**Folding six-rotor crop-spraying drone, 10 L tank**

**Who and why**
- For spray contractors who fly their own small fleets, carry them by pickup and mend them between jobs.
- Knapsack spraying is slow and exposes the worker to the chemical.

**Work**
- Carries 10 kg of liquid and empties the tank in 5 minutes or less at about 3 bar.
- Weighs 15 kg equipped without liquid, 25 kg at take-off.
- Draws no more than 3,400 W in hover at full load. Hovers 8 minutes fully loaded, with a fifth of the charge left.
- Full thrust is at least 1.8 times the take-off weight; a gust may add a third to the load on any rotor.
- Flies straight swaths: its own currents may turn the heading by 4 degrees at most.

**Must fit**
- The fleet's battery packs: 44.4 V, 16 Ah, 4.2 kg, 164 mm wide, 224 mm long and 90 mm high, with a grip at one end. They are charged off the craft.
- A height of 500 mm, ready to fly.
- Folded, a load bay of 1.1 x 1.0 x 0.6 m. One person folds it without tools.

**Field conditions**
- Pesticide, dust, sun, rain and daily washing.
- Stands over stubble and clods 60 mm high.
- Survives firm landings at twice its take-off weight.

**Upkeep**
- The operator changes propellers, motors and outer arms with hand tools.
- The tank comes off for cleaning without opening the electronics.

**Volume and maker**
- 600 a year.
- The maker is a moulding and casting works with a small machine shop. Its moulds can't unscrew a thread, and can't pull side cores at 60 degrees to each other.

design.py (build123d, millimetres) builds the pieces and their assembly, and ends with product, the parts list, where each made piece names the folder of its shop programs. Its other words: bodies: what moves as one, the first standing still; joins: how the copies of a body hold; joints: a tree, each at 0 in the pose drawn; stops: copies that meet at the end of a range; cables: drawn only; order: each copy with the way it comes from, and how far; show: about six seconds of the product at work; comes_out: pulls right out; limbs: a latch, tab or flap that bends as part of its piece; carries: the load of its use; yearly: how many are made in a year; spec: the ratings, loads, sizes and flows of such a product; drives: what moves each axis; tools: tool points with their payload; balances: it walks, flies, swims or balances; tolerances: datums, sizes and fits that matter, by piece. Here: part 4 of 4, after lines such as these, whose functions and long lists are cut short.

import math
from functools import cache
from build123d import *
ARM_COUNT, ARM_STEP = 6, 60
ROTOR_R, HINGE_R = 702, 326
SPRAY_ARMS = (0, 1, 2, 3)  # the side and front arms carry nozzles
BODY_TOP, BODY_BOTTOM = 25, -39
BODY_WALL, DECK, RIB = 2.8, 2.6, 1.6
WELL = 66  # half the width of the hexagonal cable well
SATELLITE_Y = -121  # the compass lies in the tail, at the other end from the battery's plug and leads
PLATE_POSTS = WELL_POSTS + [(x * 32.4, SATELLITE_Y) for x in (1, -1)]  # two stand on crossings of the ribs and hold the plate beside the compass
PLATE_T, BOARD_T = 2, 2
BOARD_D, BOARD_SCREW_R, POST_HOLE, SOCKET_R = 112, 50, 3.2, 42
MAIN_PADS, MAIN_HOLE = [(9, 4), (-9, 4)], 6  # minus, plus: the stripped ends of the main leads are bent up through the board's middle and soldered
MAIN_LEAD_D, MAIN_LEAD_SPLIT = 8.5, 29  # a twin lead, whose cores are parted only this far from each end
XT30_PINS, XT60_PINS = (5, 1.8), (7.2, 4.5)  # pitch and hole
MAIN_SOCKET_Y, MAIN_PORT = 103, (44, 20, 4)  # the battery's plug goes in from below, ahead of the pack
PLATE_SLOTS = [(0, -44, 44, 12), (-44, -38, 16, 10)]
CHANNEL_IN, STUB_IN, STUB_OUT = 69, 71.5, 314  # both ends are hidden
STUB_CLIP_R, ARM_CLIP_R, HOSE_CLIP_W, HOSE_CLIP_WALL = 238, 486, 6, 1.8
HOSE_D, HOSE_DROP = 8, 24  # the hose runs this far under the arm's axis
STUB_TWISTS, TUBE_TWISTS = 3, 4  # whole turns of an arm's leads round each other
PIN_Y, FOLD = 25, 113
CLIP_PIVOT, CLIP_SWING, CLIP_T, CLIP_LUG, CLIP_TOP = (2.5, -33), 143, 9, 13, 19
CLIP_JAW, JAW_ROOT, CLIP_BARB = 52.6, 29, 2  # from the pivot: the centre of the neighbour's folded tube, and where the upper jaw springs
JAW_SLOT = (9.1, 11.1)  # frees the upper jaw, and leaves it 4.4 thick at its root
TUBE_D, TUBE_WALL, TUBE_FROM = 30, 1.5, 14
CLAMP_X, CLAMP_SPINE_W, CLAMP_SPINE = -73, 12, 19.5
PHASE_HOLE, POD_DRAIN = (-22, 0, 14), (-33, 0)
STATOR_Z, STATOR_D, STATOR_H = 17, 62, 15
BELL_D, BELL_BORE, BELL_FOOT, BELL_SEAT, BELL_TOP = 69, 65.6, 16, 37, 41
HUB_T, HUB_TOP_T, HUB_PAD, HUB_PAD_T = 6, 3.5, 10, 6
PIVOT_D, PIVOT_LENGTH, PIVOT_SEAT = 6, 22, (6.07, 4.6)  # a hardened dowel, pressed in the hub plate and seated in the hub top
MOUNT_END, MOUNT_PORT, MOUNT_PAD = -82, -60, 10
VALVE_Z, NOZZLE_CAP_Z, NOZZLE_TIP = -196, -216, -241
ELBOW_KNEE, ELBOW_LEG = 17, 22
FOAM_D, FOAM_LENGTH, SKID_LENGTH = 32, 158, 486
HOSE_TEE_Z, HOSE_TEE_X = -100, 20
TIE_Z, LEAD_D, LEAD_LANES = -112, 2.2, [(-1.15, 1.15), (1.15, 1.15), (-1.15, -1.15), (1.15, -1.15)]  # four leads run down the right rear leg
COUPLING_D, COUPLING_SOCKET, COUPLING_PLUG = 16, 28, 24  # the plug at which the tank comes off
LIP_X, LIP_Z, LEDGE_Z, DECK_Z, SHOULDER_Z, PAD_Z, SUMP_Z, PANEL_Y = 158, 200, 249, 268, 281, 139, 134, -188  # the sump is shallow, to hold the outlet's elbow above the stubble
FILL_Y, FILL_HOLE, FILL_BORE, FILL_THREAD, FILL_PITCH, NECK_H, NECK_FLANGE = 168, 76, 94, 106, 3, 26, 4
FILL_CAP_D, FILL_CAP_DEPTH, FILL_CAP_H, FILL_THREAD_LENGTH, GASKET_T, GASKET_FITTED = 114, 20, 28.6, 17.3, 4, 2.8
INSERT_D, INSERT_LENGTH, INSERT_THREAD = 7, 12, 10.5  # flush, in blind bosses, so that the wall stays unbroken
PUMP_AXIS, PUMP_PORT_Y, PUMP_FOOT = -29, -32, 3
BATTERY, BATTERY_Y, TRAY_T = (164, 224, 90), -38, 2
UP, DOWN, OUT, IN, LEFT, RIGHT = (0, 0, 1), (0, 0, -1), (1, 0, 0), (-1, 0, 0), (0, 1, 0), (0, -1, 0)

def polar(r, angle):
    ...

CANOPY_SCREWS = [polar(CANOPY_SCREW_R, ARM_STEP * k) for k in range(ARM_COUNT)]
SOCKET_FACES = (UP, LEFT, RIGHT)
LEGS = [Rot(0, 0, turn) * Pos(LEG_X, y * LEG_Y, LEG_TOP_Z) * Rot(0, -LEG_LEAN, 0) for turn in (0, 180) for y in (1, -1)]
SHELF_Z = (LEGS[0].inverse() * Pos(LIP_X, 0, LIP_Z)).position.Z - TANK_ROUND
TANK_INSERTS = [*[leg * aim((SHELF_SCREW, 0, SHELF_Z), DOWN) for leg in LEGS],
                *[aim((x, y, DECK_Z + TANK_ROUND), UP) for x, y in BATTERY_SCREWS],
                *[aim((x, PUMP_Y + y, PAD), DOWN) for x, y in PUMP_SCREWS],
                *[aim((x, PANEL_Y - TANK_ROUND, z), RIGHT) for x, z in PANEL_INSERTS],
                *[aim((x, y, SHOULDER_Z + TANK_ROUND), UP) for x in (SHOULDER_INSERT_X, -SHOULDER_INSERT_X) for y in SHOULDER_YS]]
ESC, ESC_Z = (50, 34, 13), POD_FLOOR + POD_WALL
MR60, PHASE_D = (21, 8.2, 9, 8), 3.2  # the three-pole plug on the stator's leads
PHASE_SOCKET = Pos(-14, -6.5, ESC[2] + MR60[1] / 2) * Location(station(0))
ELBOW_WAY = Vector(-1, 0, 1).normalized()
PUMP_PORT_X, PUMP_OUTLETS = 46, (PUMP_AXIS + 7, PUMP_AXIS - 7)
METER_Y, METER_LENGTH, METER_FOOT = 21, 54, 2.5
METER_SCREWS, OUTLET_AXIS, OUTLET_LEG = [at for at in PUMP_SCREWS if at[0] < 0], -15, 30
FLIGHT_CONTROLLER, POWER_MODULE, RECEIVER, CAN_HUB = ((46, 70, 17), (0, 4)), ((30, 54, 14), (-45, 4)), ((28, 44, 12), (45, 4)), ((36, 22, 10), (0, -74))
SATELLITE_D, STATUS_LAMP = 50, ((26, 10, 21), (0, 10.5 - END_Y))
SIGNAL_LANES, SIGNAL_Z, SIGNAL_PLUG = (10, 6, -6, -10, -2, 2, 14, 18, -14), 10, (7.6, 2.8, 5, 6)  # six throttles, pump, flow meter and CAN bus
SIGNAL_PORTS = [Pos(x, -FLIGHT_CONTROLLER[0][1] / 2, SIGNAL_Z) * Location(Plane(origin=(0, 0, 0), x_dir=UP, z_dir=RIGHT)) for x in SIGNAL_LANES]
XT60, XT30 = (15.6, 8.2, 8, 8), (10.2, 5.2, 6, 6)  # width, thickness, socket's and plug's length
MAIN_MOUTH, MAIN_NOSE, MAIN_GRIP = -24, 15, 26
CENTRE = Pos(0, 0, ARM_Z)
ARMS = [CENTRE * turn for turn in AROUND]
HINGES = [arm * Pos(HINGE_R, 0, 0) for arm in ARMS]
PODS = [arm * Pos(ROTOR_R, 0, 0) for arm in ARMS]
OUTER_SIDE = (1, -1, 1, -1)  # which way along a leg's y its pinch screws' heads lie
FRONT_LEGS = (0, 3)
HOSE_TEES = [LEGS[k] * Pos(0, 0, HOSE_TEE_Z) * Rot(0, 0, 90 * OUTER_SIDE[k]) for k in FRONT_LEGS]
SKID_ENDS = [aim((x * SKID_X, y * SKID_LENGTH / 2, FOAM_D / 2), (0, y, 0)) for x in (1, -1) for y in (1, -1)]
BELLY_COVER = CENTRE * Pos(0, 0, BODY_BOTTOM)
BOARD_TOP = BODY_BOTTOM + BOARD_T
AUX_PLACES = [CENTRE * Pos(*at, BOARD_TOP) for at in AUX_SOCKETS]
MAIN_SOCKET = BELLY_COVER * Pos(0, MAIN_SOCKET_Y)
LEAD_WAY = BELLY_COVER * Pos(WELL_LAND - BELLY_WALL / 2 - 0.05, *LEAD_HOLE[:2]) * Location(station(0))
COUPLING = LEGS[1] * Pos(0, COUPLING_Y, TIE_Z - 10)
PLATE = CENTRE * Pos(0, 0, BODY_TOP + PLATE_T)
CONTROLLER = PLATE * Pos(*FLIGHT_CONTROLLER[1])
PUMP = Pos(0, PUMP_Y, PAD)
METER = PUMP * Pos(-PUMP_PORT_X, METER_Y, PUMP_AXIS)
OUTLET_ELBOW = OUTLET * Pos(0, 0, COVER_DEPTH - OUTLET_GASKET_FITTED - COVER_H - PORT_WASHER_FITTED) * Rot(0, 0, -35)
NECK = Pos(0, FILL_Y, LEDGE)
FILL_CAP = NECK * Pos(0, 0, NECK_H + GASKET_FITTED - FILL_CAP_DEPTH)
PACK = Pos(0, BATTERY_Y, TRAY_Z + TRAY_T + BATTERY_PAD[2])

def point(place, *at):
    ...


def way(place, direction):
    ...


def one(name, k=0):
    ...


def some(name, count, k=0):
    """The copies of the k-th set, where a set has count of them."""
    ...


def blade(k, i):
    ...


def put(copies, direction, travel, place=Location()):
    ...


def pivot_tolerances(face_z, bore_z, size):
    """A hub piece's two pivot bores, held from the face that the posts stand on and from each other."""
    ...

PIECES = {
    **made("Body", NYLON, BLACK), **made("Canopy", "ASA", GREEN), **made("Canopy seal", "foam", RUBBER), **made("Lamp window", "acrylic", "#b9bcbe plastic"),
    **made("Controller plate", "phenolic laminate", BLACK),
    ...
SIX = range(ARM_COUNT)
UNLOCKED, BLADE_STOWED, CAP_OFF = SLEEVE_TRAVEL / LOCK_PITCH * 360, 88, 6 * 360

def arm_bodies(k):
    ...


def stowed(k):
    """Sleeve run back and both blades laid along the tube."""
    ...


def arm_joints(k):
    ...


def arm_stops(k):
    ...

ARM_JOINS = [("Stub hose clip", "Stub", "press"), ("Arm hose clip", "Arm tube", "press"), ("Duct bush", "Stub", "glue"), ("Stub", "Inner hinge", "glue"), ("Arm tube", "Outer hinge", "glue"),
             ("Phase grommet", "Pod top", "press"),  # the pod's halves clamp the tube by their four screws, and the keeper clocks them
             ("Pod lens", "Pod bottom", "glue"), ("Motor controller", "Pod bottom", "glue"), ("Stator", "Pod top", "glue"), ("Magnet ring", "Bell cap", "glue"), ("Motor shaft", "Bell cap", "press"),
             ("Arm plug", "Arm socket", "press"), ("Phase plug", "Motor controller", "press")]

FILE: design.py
JOINS = [
    *[[one(a, k), one(b, k), how] for a, b, how in ARM_JOINS for k in SIX],
    *[[pin, one("Outer hinge", k), "glue"] for k in SIX for pin in some("Tube pin", 2, k)],
    *[[pin, one("Hub plate", k), "press"] for k in SIX for pin in some("Blade pin", 2, k)], *[[blade(k, i), one("Blade bush", 2 * k + i), "overmould"] for k in SIX for i in (0, 1)],
    *[[ring, one(seat, k), "press"] for k in SIX for name, seat in (("Bearing outer ring", "Pod top"), ("Bearing inner ring", "Motor shaft")) for ring in some(name, 2, k)],
    *[[copy, "Body-1", "press"] for copy in some("Top insert", len(CANOPY_SCREWS + PLATE_POSTS)) + some("Belly insert", 6) + some("Seat insert", 12)],  # knurled and melted in
    *[[copy, "Body-1", "glue"] for copy in [*some("Socket collar", 6), *some("Duct bush", 6), "Lamp window-1", "Status lamp-1", "Canopy seal-1", "Belly seal-1"]],
    *[[one(name), "Controller plate-1", "glue"] for name in ("Flight controller", "Power module", "Receiver", "CAN hub", "Satellite receiver")],  # on foam tape, not drawn
    *[[copy, "Power board-1", "solder"] for copy in some("Arm socket", 6) + some("Aux socket", 2)], *[[plug, "Flight controller-1", "press"] for plug in some("Signal plug", len(SIGNAL_LANES))],
    *[[one("Aux plug", k), one("Aux socket", k), "press"] for k in (0, 1)], ["Battery plug-1", "Main socket-1", "press"], ["Tank plug-1", "Tank socket-1", "press"],
    ["Main socket-1", "Belly cover-1", "glue"], ["Belly grommet-1", "Belly cover-1", "press"],  # the socket is bedded in silicone
    *[[copy, one("Leg", k), "clamp"] for k in range(4) for copy in [one("Leg seat", k), one("Tank clamp", k), *some("Tee half", 2, k)]],
    *[[one("Leg pin", 2 * k + i), one(collar, k), "press"] for k in range(4) for i, collar in enumerate(("Leg seat", "Tank clamp"))],
    *[[one(name, k), one("Skid", k // 2), "press"] for name in ("Skid foam", "Skid plug") for k in range(4)],
    *[[one("Hose tee", i), one("Leg", k), "clamp"] for i, k in enumerate(FRONT_LEGS)],
    *[[copy, "Tank-1", "press"] for copy in some("Tank insert", len(TANK_INSERTS))],  # knurled and melted in
    ["Filler neck-1", "Tank-1", "weld"], ["Outlet boss-1", "Tank-1", "weld"], ["Cap gasket-1", "Fill cap-1", "press"], ["Vent valve-1", "Fill cap-1", "press"],
    *[[pad, "Battery plate-1", "glue"] for pad in some("Battery pad", 2)],
    *[[strap, copy, "tie"] for strap in some("Strap", 2) for copy in ("Battery-1", "Battery plate-1")], ["Cable tie-1", "Leg-2", "tie"], ["Cable tie-1", "Tank socket-1", "tie"],
]


def root_steps(k):
    arm = ARMS[k]
    return [put(one("Stub seal", k), DOWN, 60), put(one("Socket collar", k), OUT, 20, arm), put(one("Stub", k), OUT, 120, arm), put(one("Duct bush", k), IN, 22, arm),
            put(one("Stub washer", k), UP, 12), put(one("Stub bolt", k), UP, 16),
            put(one("Gland", k), OUT, 140, arm), put(one("Root cap", k), OUT, 150, arm), put(one("Stub hose clip", k), OUT, 85, arm), put(one("Inner hinge", k), OUT, 55, arm),
            *[put(some("Hinge screw", 2, 3 * k + i), out, 12, arm) for i, out in enumerate(SOCKET_FACES)],
            put(one("Stowage clip", k), IN, 30, arm * Rot(0, 0, 45)), put(one("Clip pin", k), UP, 50), put(one("Clip nut", k), DOWN, 12)]


def outer_arm_steps(k):
    arm, n = ARMS[k], k + 1
    upper, lower = ([one("Bearing outer ring", 2 * k + i), one("Bearing inner ring", 2 * k + i)] for i in (0, 1))
    return [{"group": f"bell {n}", "steps": [{"put": [one("Bell cap", k)]}, put(one("Motor shaft", k), UP, 40), put(one("Magnet ring", k), DOWN, 35)]},
            {"group": f"motor {n}", "steps": [{"put": [one("Pod top", k)]}, put(upper, UP, 12), put(lower, DOWN, 20), put(one("Phase grommet", k), UP, 8), put(one("Stator", k), UP, 25),
                                              put(f"@bell {n}", UP, 35), put(one("Shaft clip", k), IN, 12, arm)]},
            {"group": f"tub {n}", "steps": [{"put": [one("Pod bottom", k)]}, put(one("Motor controller", k), UP, 25), put(one("Pod lens", k), UP, 20), put(one("Phase plug", k), OUT, 10, arm)]},
            put(one("Outer hinge", k), OUT, 65, arm), put(one("Hinge pin", k), UP, 55), put(one("Hinge nut", k), DOWN, 15),
            put(one("Arm tube", k), OUT, 55, arm), put(some("Tube pin", 2, k), LEFT, 12, arm), put(one("Lock sleeve", k), OUT, 330, arm), put(one("Arm hose clip", k), OUT, 185, arm),
            put(f"@tub {n}", DOWN, 25), put(f"@motor {n}", UP, 25), put(one("Pod keeper screw", k), UP, 10), put(some("Pod clamp screw", 4, k), UP, 20), put(some("Pod screw", 2, k), DOWN, 45)]


def propeller_steps(k):
    """Built and balanced aside, and screwed to the bell as one."""
    return [*[{"group": f"blade {2 * k + i + 1}", "steps": [{"put": [one("Blade bush", 2 * k + i)]}, put(blade(k, i), UP, 12)]} for i in (0, 1)],  # moulded round its bush
            {"group": f"propeller {k + 1}", "steps": [
                {"put": [one("Hub plate", k)]}, put(some("Blade pin", 2, k), UP, 10), put(some("Hub bush", 2, k), UP, 12), put(some("Lower blade washer", 2, k), UP, 20),
                *[put(f"@blade {2 * k + i + 1}", UP, 30) for i in (0, 1)], put(some("Upper blade washer", 2, k), UP, 8), put(one("Hub top", k), UP, 8), put(some("Blade screw", 2, k), UP, 24)]},
            put(f"@propeller {k + 1}", UP, 15), put(some("Hub screw", 4, k), UP, 30)]


def leg_steps(k):
    leg, side, bosses = LEGS[k], OUTER_SIDE[k], (0, 1, 3, 2)[k]
    return [put(one("Leg seat", k), DOWN, 20), put(some("Seat washer", 3, bosses), DOWN, 6), put(some("Seat screw", 3, bosses), DOWN, 16), put(one("Leg", k), DOWN, 45, leg),
            put(one("Leg pin", 2 * k), (0, side, 0), 30, leg), put(some("Seat pinch screw", 2, k), (0, side, 0), 22, leg), put(some("Seat pinch nut", 2, k), (0, -side, 0), 10, leg),
            *[put(one("Hose tee", i), DOWN, 330, leg) for i, front in enumerate(FRONT_LEGS) if front == k], put(one("Tank clamp", k), DOWN, 235, leg),
            put(one("Leg pin", 2 * k + 1), (0, side, 0), 30, leg)]


def skid_steps(i):
    leg, pair = LEGS[2 * i], (2 * i, 2 * i + 1)
    return [put(one("Leg rail", i), OUT, 20, leg),
            *[step for k in pair for step in (put(some("Clamp washer", 2, k), (0, OUTER_SIDE[k], 0), 10, leg), put(some("Clamp screw", 2, k), (0, OUTER_SIDE[k], 0), 25, leg),
                                              put(one("Clamp nut washer", k), (0, -OUTER_SIDE[k], 0), 12, leg), put(one("Clamp nut", k), (0, -OUTER_SIDE[k], 0), 12, leg))],
            put([one("Tee half", 2 * k + 1) for k in pair], IN, 20, leg), put(one("Skid", i), OUT, 25, leg), put([one("Tee half", 2 * k) for k in pair], OUT, 20, leg),
            put(some("Tee screw", 4, i) + some("Skid screw", 2, i), OUT, 35, leg), put(some("Tee nut", 4, i) + some("Skid nut", 2, i), IN, 10, leg),
            *[put(one(name, k), UP, travel, SKID_ENDS[k]) for k in pair for name, travel in (("Skid foam", FOAM_LENGTH + 5), ("Skid plug", 16))]]

ORDER = [
    {"put": ["Body-1"]}, put(some("Top insert", len(CANOPY_SCREWS + PLATE_POSTS)), UP, 12), put(some("Belly insert", 6) + some("Seat insert", 12), DOWN, 14),
    *[step for k in SIX for step in root_steps(k)],
    *[step for k in SIX for step in outer_arm_steps(k)],
    {"group": "board", "steps": [{"put": ["Power board-1"]}, put(some("Arm socket", 6) + some("Aux socket", 2), UP, 12)]},
    {"group": "belly", "steps": [{"put": ["Belly cover-1"]}, put("Belly grommet-1", OUT, 8), put("Main socket-1", UP, 28), put("@board", UP, 10), put(some("Board screw", 4), UP, 14)]},
    put("Belly seal-1", DOWN, 8), put("@belly", DOWN, 20), put(some("Belly screw", 6), DOWN, 25), put(some("Arm plug", 6) + some("Aux plug", 2), UP, 80),
    *[step for k in range(4) for step in leg_steps(k)], *skid_steps(0), *skid_steps(1),
    {"group": "pump", "steps": [{"put": ["Pump-1", "Pump rotor-1"]}]},
    {"group": "tank", "steps": [
        {"put": ["Tank-1"]}, *[put(one("Tank insert", i), UP, INSERT_LENGTH + 2, at) for i, at in enumerate(TANK_INSERTS)], put("Filler neck-1", UP, 15), put("Outlet boss-1", DOWN, 15),
        put("Filter-1", DOWN, 50), put("Outlet gasket-1", DOWN, 8), put("Outlet cover-1", DOWN, 22), put("Port washer-1", DOWN, 6), put("Outlet elbow-1", DOWN, 14),
        put("@pump", DOWN, 30), put("Flow meter-1", IN, 30), put(some("Pump screw", 4), DOWN, 20),
        put("Battery plate-1", UP, 25), put(some("Battery plate screw", 4), UP, 14), put(some("Battery pad", 2), UP, 8)]},
    {"group": "fill cap", "steps": [{"put": ["Fill cap-1"]}, put("Cap gasket-1", DOWN, 24), put("Vent valve-1", UP, 14)]},
    put("@tank", RIGHT, 520), *[put(one(name, k), DOWN, travel, leg) for k, leg in enumerate(LEGS) for name, travel in (("Tank washer", 8), ("Tank screw", 20))],
    put("@fill cap", UP, 25), put("Tank socket-1", LEFT, 20), {"put": ["Cable tie-1"], "in_place": "tied"}, put("Tank plug-1", DOWN, 12, LEGS[1]),
    put(some("Nozzle mount", 4), DOWN, 15), put(some("Mount screw", 16), DOWN, 14), *[put(one("Nozzle elbow", k), IN, 10, ARMS[k]) for k in SPRAY_ARMS],
    *[{"group": f"stem {k + 1}", "steps": [{"put": [one("Nozzle stem", k)]}, put(one("Stem ring", 2 * k), UP, 18), put(one("Stem ring", 2 * k + 1), DOWN, 18)]} for k in SPRAY_ARMS],
    *[put(f"@stem {k + 1}", DOWN, 20) for k in SPRAY_ARMS], put(some("Nozzle body", 4), DOWN, 20), put(some("Nozzle cap", 4), DOWN, 12),
    put(["Lamp window-1", "Status lamp-1", "Controller plate-1"], UP, 30), put(some("Plate screw", len(PLATE_POSTS)), UP, 14),
    put([one(name) for name in ("Flight controller", "Power module", "Receiver", "CAN hub", "Satellite receiver")], UP, 20), put(some("Signal plug", len(SIGNAL_LANES)), RIGHT, 8),
    put("Canopy seal-1", UP, 30), put("Canopy-1", UP, 35), put(some("Canopy screw", 6), UP, 14),
    {"put": ["Battery-1"], "path": [[0, 0, 4.5], [0, -260, 0]]}, {"put": some("Strap", 2), "in_place": "threaded"}, put("Battery plug-1", DOWN, 20),
    *[step for k in SIX for step in propeller_steps(k)],
]


# Electrics
#   44.4 V rail: battery (16 Ah, 20C = 320 A, fused) -> 6 AWG pair -> anti-spark plug (180 A, 300 A for 10 s), which is the isolator -> 6 AWG twin lead -> power board
#     It carries 81 A in hover with the pump on, 141 A at the drives' rating and 274 A at their peak
#     six XT60 sockets -> twisted 12 AWG pairs in braided sleeves -> motor controllers (13 A in hover, 23 A rated, 45 A peak); each lamp sits on its controller
#       -> MR60 plug -> three 14 AWG phases, looped so that they reach while the pod is open -> stator
#     Plus lies on the left of the main lead, so that its field at the compass opposes that of the arms' plugs and loops
#     5 A fuse -> XT30 -> tank plug -> pump and its driver (3.4 A);  2 A fuse -> XT30 -> power module
#   5 V rail: power module (3 A) -> flight controller -> receiver, flow meter and CAN hub -> satellite receiver and status lamp
#   Signals: flight controller -> keyed plugs -> six throttle leads, and the pump's and the flow meter's through the tank plug; the controllers are sensorless, so there are no encoders or brakes
#     The pack measures its own current, charge and temperature, and sends them by the main plug's data pins to the CAN hub
#   Stop: the pilot disarms by radio, and a lost link lands the craft; such a craft has no wired stop button
def stretch(body, place, *stations):
    """Points of a cable, each with its direction, in the coordinates of a place."""
    return [[body, point(place, *at), way(place, Vector(along).normalized())] for at, along in stations]


def cable(d, finish, *stretches):
    return {"d": d, "finish": finish, "through": [p for points in stretches for p in points]}


def twisted(start, end, turns, y, z):
    """A station at each quarter turn of a lead that winds about the arm's axis; what lies on the axis runs straight."""
    steps, rate = 4 * turns if y or z else 1, 2 * math.pi * turns / (end - start)
    places = [Vector(start + (end - start) * i / steps, y, z).rotate(Axis.X, 90 * i) for i in range(steps + 1)]
    return [(at, (1, -rate * at.Z, rate * at.Y) if 0 < i < steps else OUT) for i, at in enumerate(places)]


def along_the_arm(k, y, z):
    """Through duct bush, stub and tube; nothing crosses this way. The leads are twisted in their sleeve, but lie straight across the fold."""
    return (stretch("frame", ARMS[k], *twisted(WELL + 11, STUB_OUT - 6, STUB_TWISTS, y, z))
            + stretch(f"arm {k + 1}", ARMS[k], *twisted(HINGE_R + TUBE_FROM + 12, ROTOR_R + CLAMP_X, TUBE_TWISTS, y, z)))


def down_the_arm(k, y, z):
    """A loop in the well pays out the 42 mm that the fold takes."""
    return (stretch("frame", ARMS[k], ((27 - z, y, 3), (-0.25, 0, 1)), ((42, y, 20.5 + z), OUT), ((58 + 0.7 * z, y, 10 + 0.7 * z), (0.8, 0, -1))) + along_the_arm(k, y, z)
            + stretch(f"arm {k + 1}", PODS[k], ((-ESC[0] / 2, 2 * y, z - 9), OUT)))


def under_the_loop(k):
    """A throttle lead comes down at the tail of the well, and turns up into its arm's loop."""
    side = math.copysign(1, polar(1, ARM_STEP * k)[0])
    detour = stretch("frame", CENTRE, ((-16 * side, -12, -4), LEFT), ((-7 * side, -1, -8), (side, 0, -0.2))) if polar(1, ARM_STEP * k)[1] < -0.5 else []
    return detour + stretch("frame", ARMS[k], ((12, 0, -9), OUT))


def from_controller(port):
    """A lead leaves its plug and dives through the slot in the plate."""
    return stretch("frame", CONTROLLER * SIGNAL_PORTS[port], ((0, 0, SIGNAL_PLUG[3]), UP)) + stretch("frame", PLATE, ((SIGNAL_LANES[port], PLATE_SLOTS[0][1] - 2, -2), DOWN))


def phase(k, i):
    """From the plug, round the inside of the pod and up through the grommet."""
    grow, z = ((-1.8, -1), (0, 2.2), (1.8, -1))[i]
    end = Vector(*polar(2.2, (300, 60, 180)[i])) + PHASE_HOLE[:2]
    return cable(PHASE_D, "black rubber", stretch(f"arm {k + 1}", PODS[k] * Pos(0, 0, ESC_Z) * PHASE_SOCKET, ((6.5 * (1 - i), 0, MR60[2] + MR60[3]), UP)),
                 stretch(f"arm {k + 1}", PODS[k], ((16 + grow, 10, z), LEFT), ((1, 23 + grow, z), IN), ((end.X + 3, end.Y + 10, z + 1), (-0.5, -1, 0.3)), ((end.X, end.Y, STATOR_Z - 2.2), UP)))


def arm_cables(k):
    plug_top = BOARD_TOP + XT60[2] + XT60[3]
    return [*[cable(4.2, finish, stretch("frame", ARMS[k], ((SOCKET_R, side * XT60_PINS[0] / 2, plug_top), UP)), down_the_arm(k, side * 2.2, -1)) for finish, side in (("red rubber", 1), ("black rubber", -1))],
            cable(2.4, "white rubber", from_controller(k), under_the_loop(k), down_the_arm(k, 0, 2.4)), cable(10, "#151515 fabric", along_the_arm(k, 0, 0)), *[phase(k, i) for i in range(3)]]


ELBOW_MOUTH = Vector(-MOUNT_PAD - ELBOW_KNEE, 0, MOUNT_PORT) + ELBOW_WAY * ELBOW_LEG


def hose(k):
    """From the tee on a front leg, through both clips, to a nozzle; it sags under the hinge."""
    tee = HOSE_TEES[k // 2]
    start = stretch("frame", tee, ((HOSE_TEE_X, 0, 21), UP) if k in (0, 3) else ((HOSE_TEE_X + 21, 0, 0), OUT))
    start += stretch("frame", ARMS[k], ((180, 42 * (1 if k == 0 else -1), -61), (1, 1.2 * (-1 if k == 0 else 1), 0.8)) if k in (0, 3) else ((188, 20 * (-1 if k == 1 else 1), -70), (1, 0.5 * (1 if k == 1 else -1), 1.4)))
    return cable(HOSE_D, "clear", start, stretch("frame", ARMS[k], ((STUB_CLIP_R, 0, -HOSE_DROP), OUT), ((HINGE_R - 10, 8, -48), OUT)),
                 stretch(f"arm {k + 1}", ARMS[k], ((410, 0, -42), (1, 0, 0.25)), ((ARM_CLIP_R, 0, -HOSE_DROP), OUT), ((600, 0, -HOSE_DROP - 2), OUT)), stretch(f"arm {k + 1}", PODS[k], (ELBOW_MOUTH, -ELBOW_WAY)))


def down_the_leg(finish, start, lane, end):
    """A lead out of the belly to the socket on the right rear leg, and its other half from the plug to under the tank."""
    u, v = LEAD_LANES[lane]
    return [cable(LEAD_D, finish, start, stretch("frame", LEAD_WAY, ((u, v + 12, v - 11), RIGHT), ((u, v, -1), UP), ((u, v, 5), UP)), stretch("frame", COUPLING, ((v, u, COUPLING_SOCKET), DOWN))),
            cable(LEAD_D, finish, stretch("frame", COUPLING, ((v, u, -COUPLING_PLUG), DOWN)),
                  stretch("frame", LEGS[1], ((v - 4, 20 + u, SHELF_Z), DOWN), ((-48, 24 + u, SHELF_Z - 58 - v), (-1, 0, -0.3))), end)]


def battery_leads(d, finish, x, end):
    """From the pack's nose, in a loop that lets the plug be pulled; and on from the socket."""
    z = 27 + 0.75 * x
    return [cable(d, finish, stretch("frame", PACK, ((70, BATTERY[1] / 2, z), LEFT), ((36 + x / 2, MAIN_SOCKET_Y - BATTERY_Y, z), IN)), stretch("frame", MAIN_SOCKET, ((x, 0, MAIN_MOUTH - MAIN_GRIP), UP))),
            cable(d, finish, stretch("frame", MAIN_SOCKET, ((x, -MAIN_PORT[1] / 2, -7), RIGHT)), end)]


def twin_lead(x, y):
    """From the socket to a pad, against the other core."""
    close = math.copysign(MAIN_LEAD_D / 2, x)
    return stretch("frame", BELLY_COVER, *[((close, at, -7), RIGHT) for at in (MAIN_SOCKET_Y - MAIN_PORT[1] / 2 - MAIN_LEAD_SPLIT, y + MAIN_LEAD_SPLIT)], ((x, y, -4.2), RIGHT))


PUMP_MOUTH = PUMP_PORT_Y + 18
CABLES = [
    *[c for k in SIX for c in arm_cables(k)],
    *[c for finish, (x, y) in zip(("black rubber", "red rubber"), MAIN_PADS) for c in battery_leads(MAIN_LEAD_D, finish, x, twin_lead(x, y))],
    *battery_leads(3, "black rubber", 0, stretch("frame", BELLY_COVER, ((0, 68, -11.5), RIGHT), ((0, 30, -11.5), RIGHT), ((0, -48, -10), RIGHT), ((0, -62, 4), UP))
                   + stretch("frame", PLATE, ((-18.5, PLATE_SLOTS[0][1] - 1, -2), UP), ((-31, -58, 11), (-0.5, -1, 0)), ((-CAN_HUB[0][0] / 2, CAN_HUB[1][1], 5), OUT))),
    *[cable(2, finish, stretch("frame", AUX_PLACES[0], ((x, 0, XT30[2] + XT30[3]), UP)), stretch("frame", PLATE, ((PLATE_SLOTS[1][0] + x, PLATE_SLOTS[1][1], -4), UP), ((POWER_MODULE[1][0] + x, -23, 8), LEFT)))
      for finish, x in (("red rubber", 2.5), ("black rubber", -2.5))],
    *[c for finish, x, lane in (("red rubber", 2.5, 3), ("black rubber", -2.5, 1))
      for c in down_the_leg(finish, stretch("frame", AUX_PLACES[1], ((x, 0, XT30[2] + XT30[3]), UP), ((22, 1, 23 - x), OUT)), lane, stretch("frame", PUMP, ((15, 55 + x / 2, -14), (-1, 0, -0.3))))],
    *down_the_leg("black rubber", from_controller(6) + stretch("frame", CENTRE, ((26, -50, -18), (1, 0.6, -0.3))), 2, stretch("frame", PUMP, ((18, 60, -18), (-1, 0, 0)))),
    *down_the_leg("black rubber", from_controller(7) + stretch("frame", CENTRE, ((28, -50, -15), (1, 0.6, -0.3))), 0, stretch("frame", PUMP, ((10, 72, -8), IN), ((-PUMP_PORT_X, METER_Y + 14, -12), RIGHT))),
    cable(3, "black rubber", stretch("frame", PLATE, ((-45, 31, 10), LEFT), ((-45, 39, 11), LEFT), ((-32, 52, 17), OUT), ((-18, 39, 13), RIGHT))),  # power module to flight controller
    cable(2.4, "white rubber", stretch("frame", PLATE, ((45, 26, 6), LEFT), ((45, 39, 12), LEFT), ((32, 52, 18), IN), ((18, 39, 13), RIGHT))),  # receiver to flight controller
    cable(2.4, "black rubber", from_controller(8)[:1], stretch("frame", PLATE, ((SIGNAL_LANES[8], -63, 5), RIGHT))),  # flight controller to CAN hub
    cable(2.4, "black rubber", stretch("frame", PLATE, ((18, -74, 5), OUT), ((30, -86, 6), RIGHT)),
          stretch("frame", PLATE * Pos(0, SATELLITE_Y) * Rot(0, 0, 45), ((SATELLITE_D / 2, 0, 6), IN))),  # CAN hub to satellite receiver
    cable(2.4, "black rubber", stretch("frame", PLATE, ((-12, -85, 5), RIGHT), ((-22, -97, 5), (-1, -0.5, 0)), ((-40, SATELLITE_Y, 5), RIGHT), ((-11, STATUS_LAMP[1][1], 6), OUT),
                                       ((0, STATUS_LAMP[1][1], DECK / 2 + STATUS_LAMP[0][2] - BODY_TOP - PLATE_T), DOWN))),  # CAN hub to status lamp, round the satellite receiver
    cable(12, "clear", stretch("frame", OUTLET_ELBOW, ((0, -OUTLET_LEG, OUTLET_AXIS), RIGHT)), stretch("frame", METER, ((0, METER_LENGTH / 2, 0), RIGHT))),  # suction hose
    cable(12, "clear", stretch("frame", METER, ((0, -METER_LENGTH / 2, 0), RIGHT)), stretch("frame", PUMP, ((-PUMP_PORT_X, PUMP_MOUTH, PUMP_AXIS), RIGHT))),
    cable(HOSE_D, "clear", stretch("frame", PUMP, ((PUMP_PORT_X, PUMP_MOUTH, PUMP_OUTLETS[0]), LEFT)), stretch("frame", LEGS[0], ((-60, 10, SHELF_Z - 75), (1, 0.3, 0)), ((0, HOSE_TEE_X + 2, SHELF_Z - 10), UP)),
          stretch("frame", HOSE_TEES[0], ((HOSE_TEE_X, 0, -21), UP))),
    cable(HOSE_D, "clear", stretch("frame", PUMP, ((PUMP_PORT_X, PUMP_MOUTH, PUMP_OUTLETS[1]), LEFT), ((0, 86, -16), IN)), stretch("frame", LEGS[3], ((-60, -10, SHELF_Z - 75), (1, -0.3, 0)), ((0, -HOSE_TEE_X - 2, SHELF_Z - 10), UP)),
          stretch("frame", HOSE_TEES[1], ((HOSE_TEE_X, 0, -21), UP))),
    *[hose(k) for k in SPRAY_ARMS],
    cable(3, "black rubber", stretch("frame", NECK, ((0, FILL_CAP_D / 2 + 1, 2), LEFT), ((0, FILL_CAP_D / 2 + 18, 26), UP), ((0, 35, 52), RIGHT)), stretch("cap", FILL_CAP, ((0, 8, FILL_CAP_H), DOWN))),  # tether
]

FOLDED = {name: value for k in SIX for name, value in {**stowed(k), f"clip {k + 1}": CLIP_SWING}.items()}
JAW_LIFT = 3.6


def on_all(joint, value):
    return {f"{joint} {k + 1}": value for k in SIX}


product = {
    "name": "Spraying hexacopter",
    "yearly": 600,
    "pieces": PIECES,
    "bodies": {"frame": ["Body-1"], **{name: copies for k in SIX for name, copies in arm_bodies(k).items()}, "pump rotor": ["Pump rotor-1"], "cap": ["Fill cap-1", "Cap gasket-1", "Vent valve-1"]},
    "joins": JOINS,
    "tolerances": {"Hub plate": pivot_tolerances(HUB_T, HUB_T / 2, "H7"), "Hub top": pivot_tolerances(0, PIVOT_SEAT[1] / 2, "H8")},
    "joints": [*[joint for k in SIX for joint in arm_joints(k)],
               {"name": "pump", "type": "hinge", "on": "frame", "moves": "pump rotor", "at": point(PUMP, 0, 0, PUMP_AXIS), "axis": LEFT},
               {"name": "fill cap", "type": "screw", "pitch": FILL_PITCH, "on": "frame", "moves": "cap", "at": point(NECK, 0, 0, NECK_H), "axis": UP, "range": [0, CAP_OFF], "comes_out": True}],
    "stops": [stop for k in SIX for stop in arm_stops(k)],
    "limbs": [{"name": f"jaw {k + 1}", "of": one("Stowage clip", k), "box": [[-75, -CLIP_T, sum(JAW_SLOT) / 2], [-JAW_ROOT - 0.5, CLIP_T, 25]],
               "at": point(HINGES[k] * Pos(*CLIP_PIVOT), -JAW_ROOT - 0.5, 0, 13.3), "axis": way(ARMS[k], LEFT), "range": [0, JAW_LIFT]} for k in SIX],
    # 180 rpm/V gives 0.053 N m an ampere: 23 A rated, 45 A peak. A rotor lifts 4.4 kg at 4,500 rpm and 1 N m, and 9 kg at 6,500 rpm and 2.1 N m
    "drives": [*[{"joint": f"rotor {k + 1}", "by": [one("Stator", k), one("Magnet ring", k)], "rated": 1.2, "peak": 2.4, "speed": 39000} for k in SIX],
               {"joint": "pump", "by": ["Pump-1", "Pump rotor-1"], "rated": 0.2, "peak": 0.4, "speed": 18000}],
    "tools": [{"on": "Tank-1", "at": [0, 20, LIP_Z + 10], "payload_kg": 10}],
    "balances": True,
    "cables": CABLES,
    "order": ORDER,
    "carries": [{"on": ["Tank-1"], "newtons": 100}],
    "show": [{"move": {**on_all("rotor", 2160), "pump": 2160}, "seconds": 3, "steady": True},
             {"move": FOLDED, "seconds": 1},
             {"move": {**on_all("fold", FOLD), **on_all("jaw", JAW_LIFT)}, "seconds": 1.3},
             {"move": on_all("jaw", 0), "seconds": 0.2},
             {"move": on_all("jaw", JAW_LIFT), "seconds": 0.2},
             {"move": {**on_all("fold", 0), **on_all("jaw", 0)}, "seconds": 1},
             {"move": {name: 0 for name in FOLDED}, "seconds": 0.7}],
    "spec": {"grams": 15000, "size": [None, None, 500], "volts": 44.4, "watts": 3400,
             "loads": [{"on": "Hub plate-1", "newtons": 118, "way": UP, "at": point(PODS[0], 0, 0, BELL_TOP + HUB_T)}],  # a pod's limit load: the drive's 88 N, and a third more in a gust
             "flows": [{"of": "water", "bar": 0.03, "in": point(NECK, 0, 0, NECK_H / 2), "out": point(OUTLET_ELBOW, 0, 8 - OUTLET_LEG, OUTLET_AXIS), "bore": 5},  # tank to suction hose
                       {"of": "water", "bar": 3.5, "in": point(PODS[0], *(ELBOW_MOUTH - 8 * ELBOW_WAY)), "out": point(PODS[0], 0, 0, NOZZLE_TIP + 7), "bore": 1.2}]},  # arm hose to spray tip
}
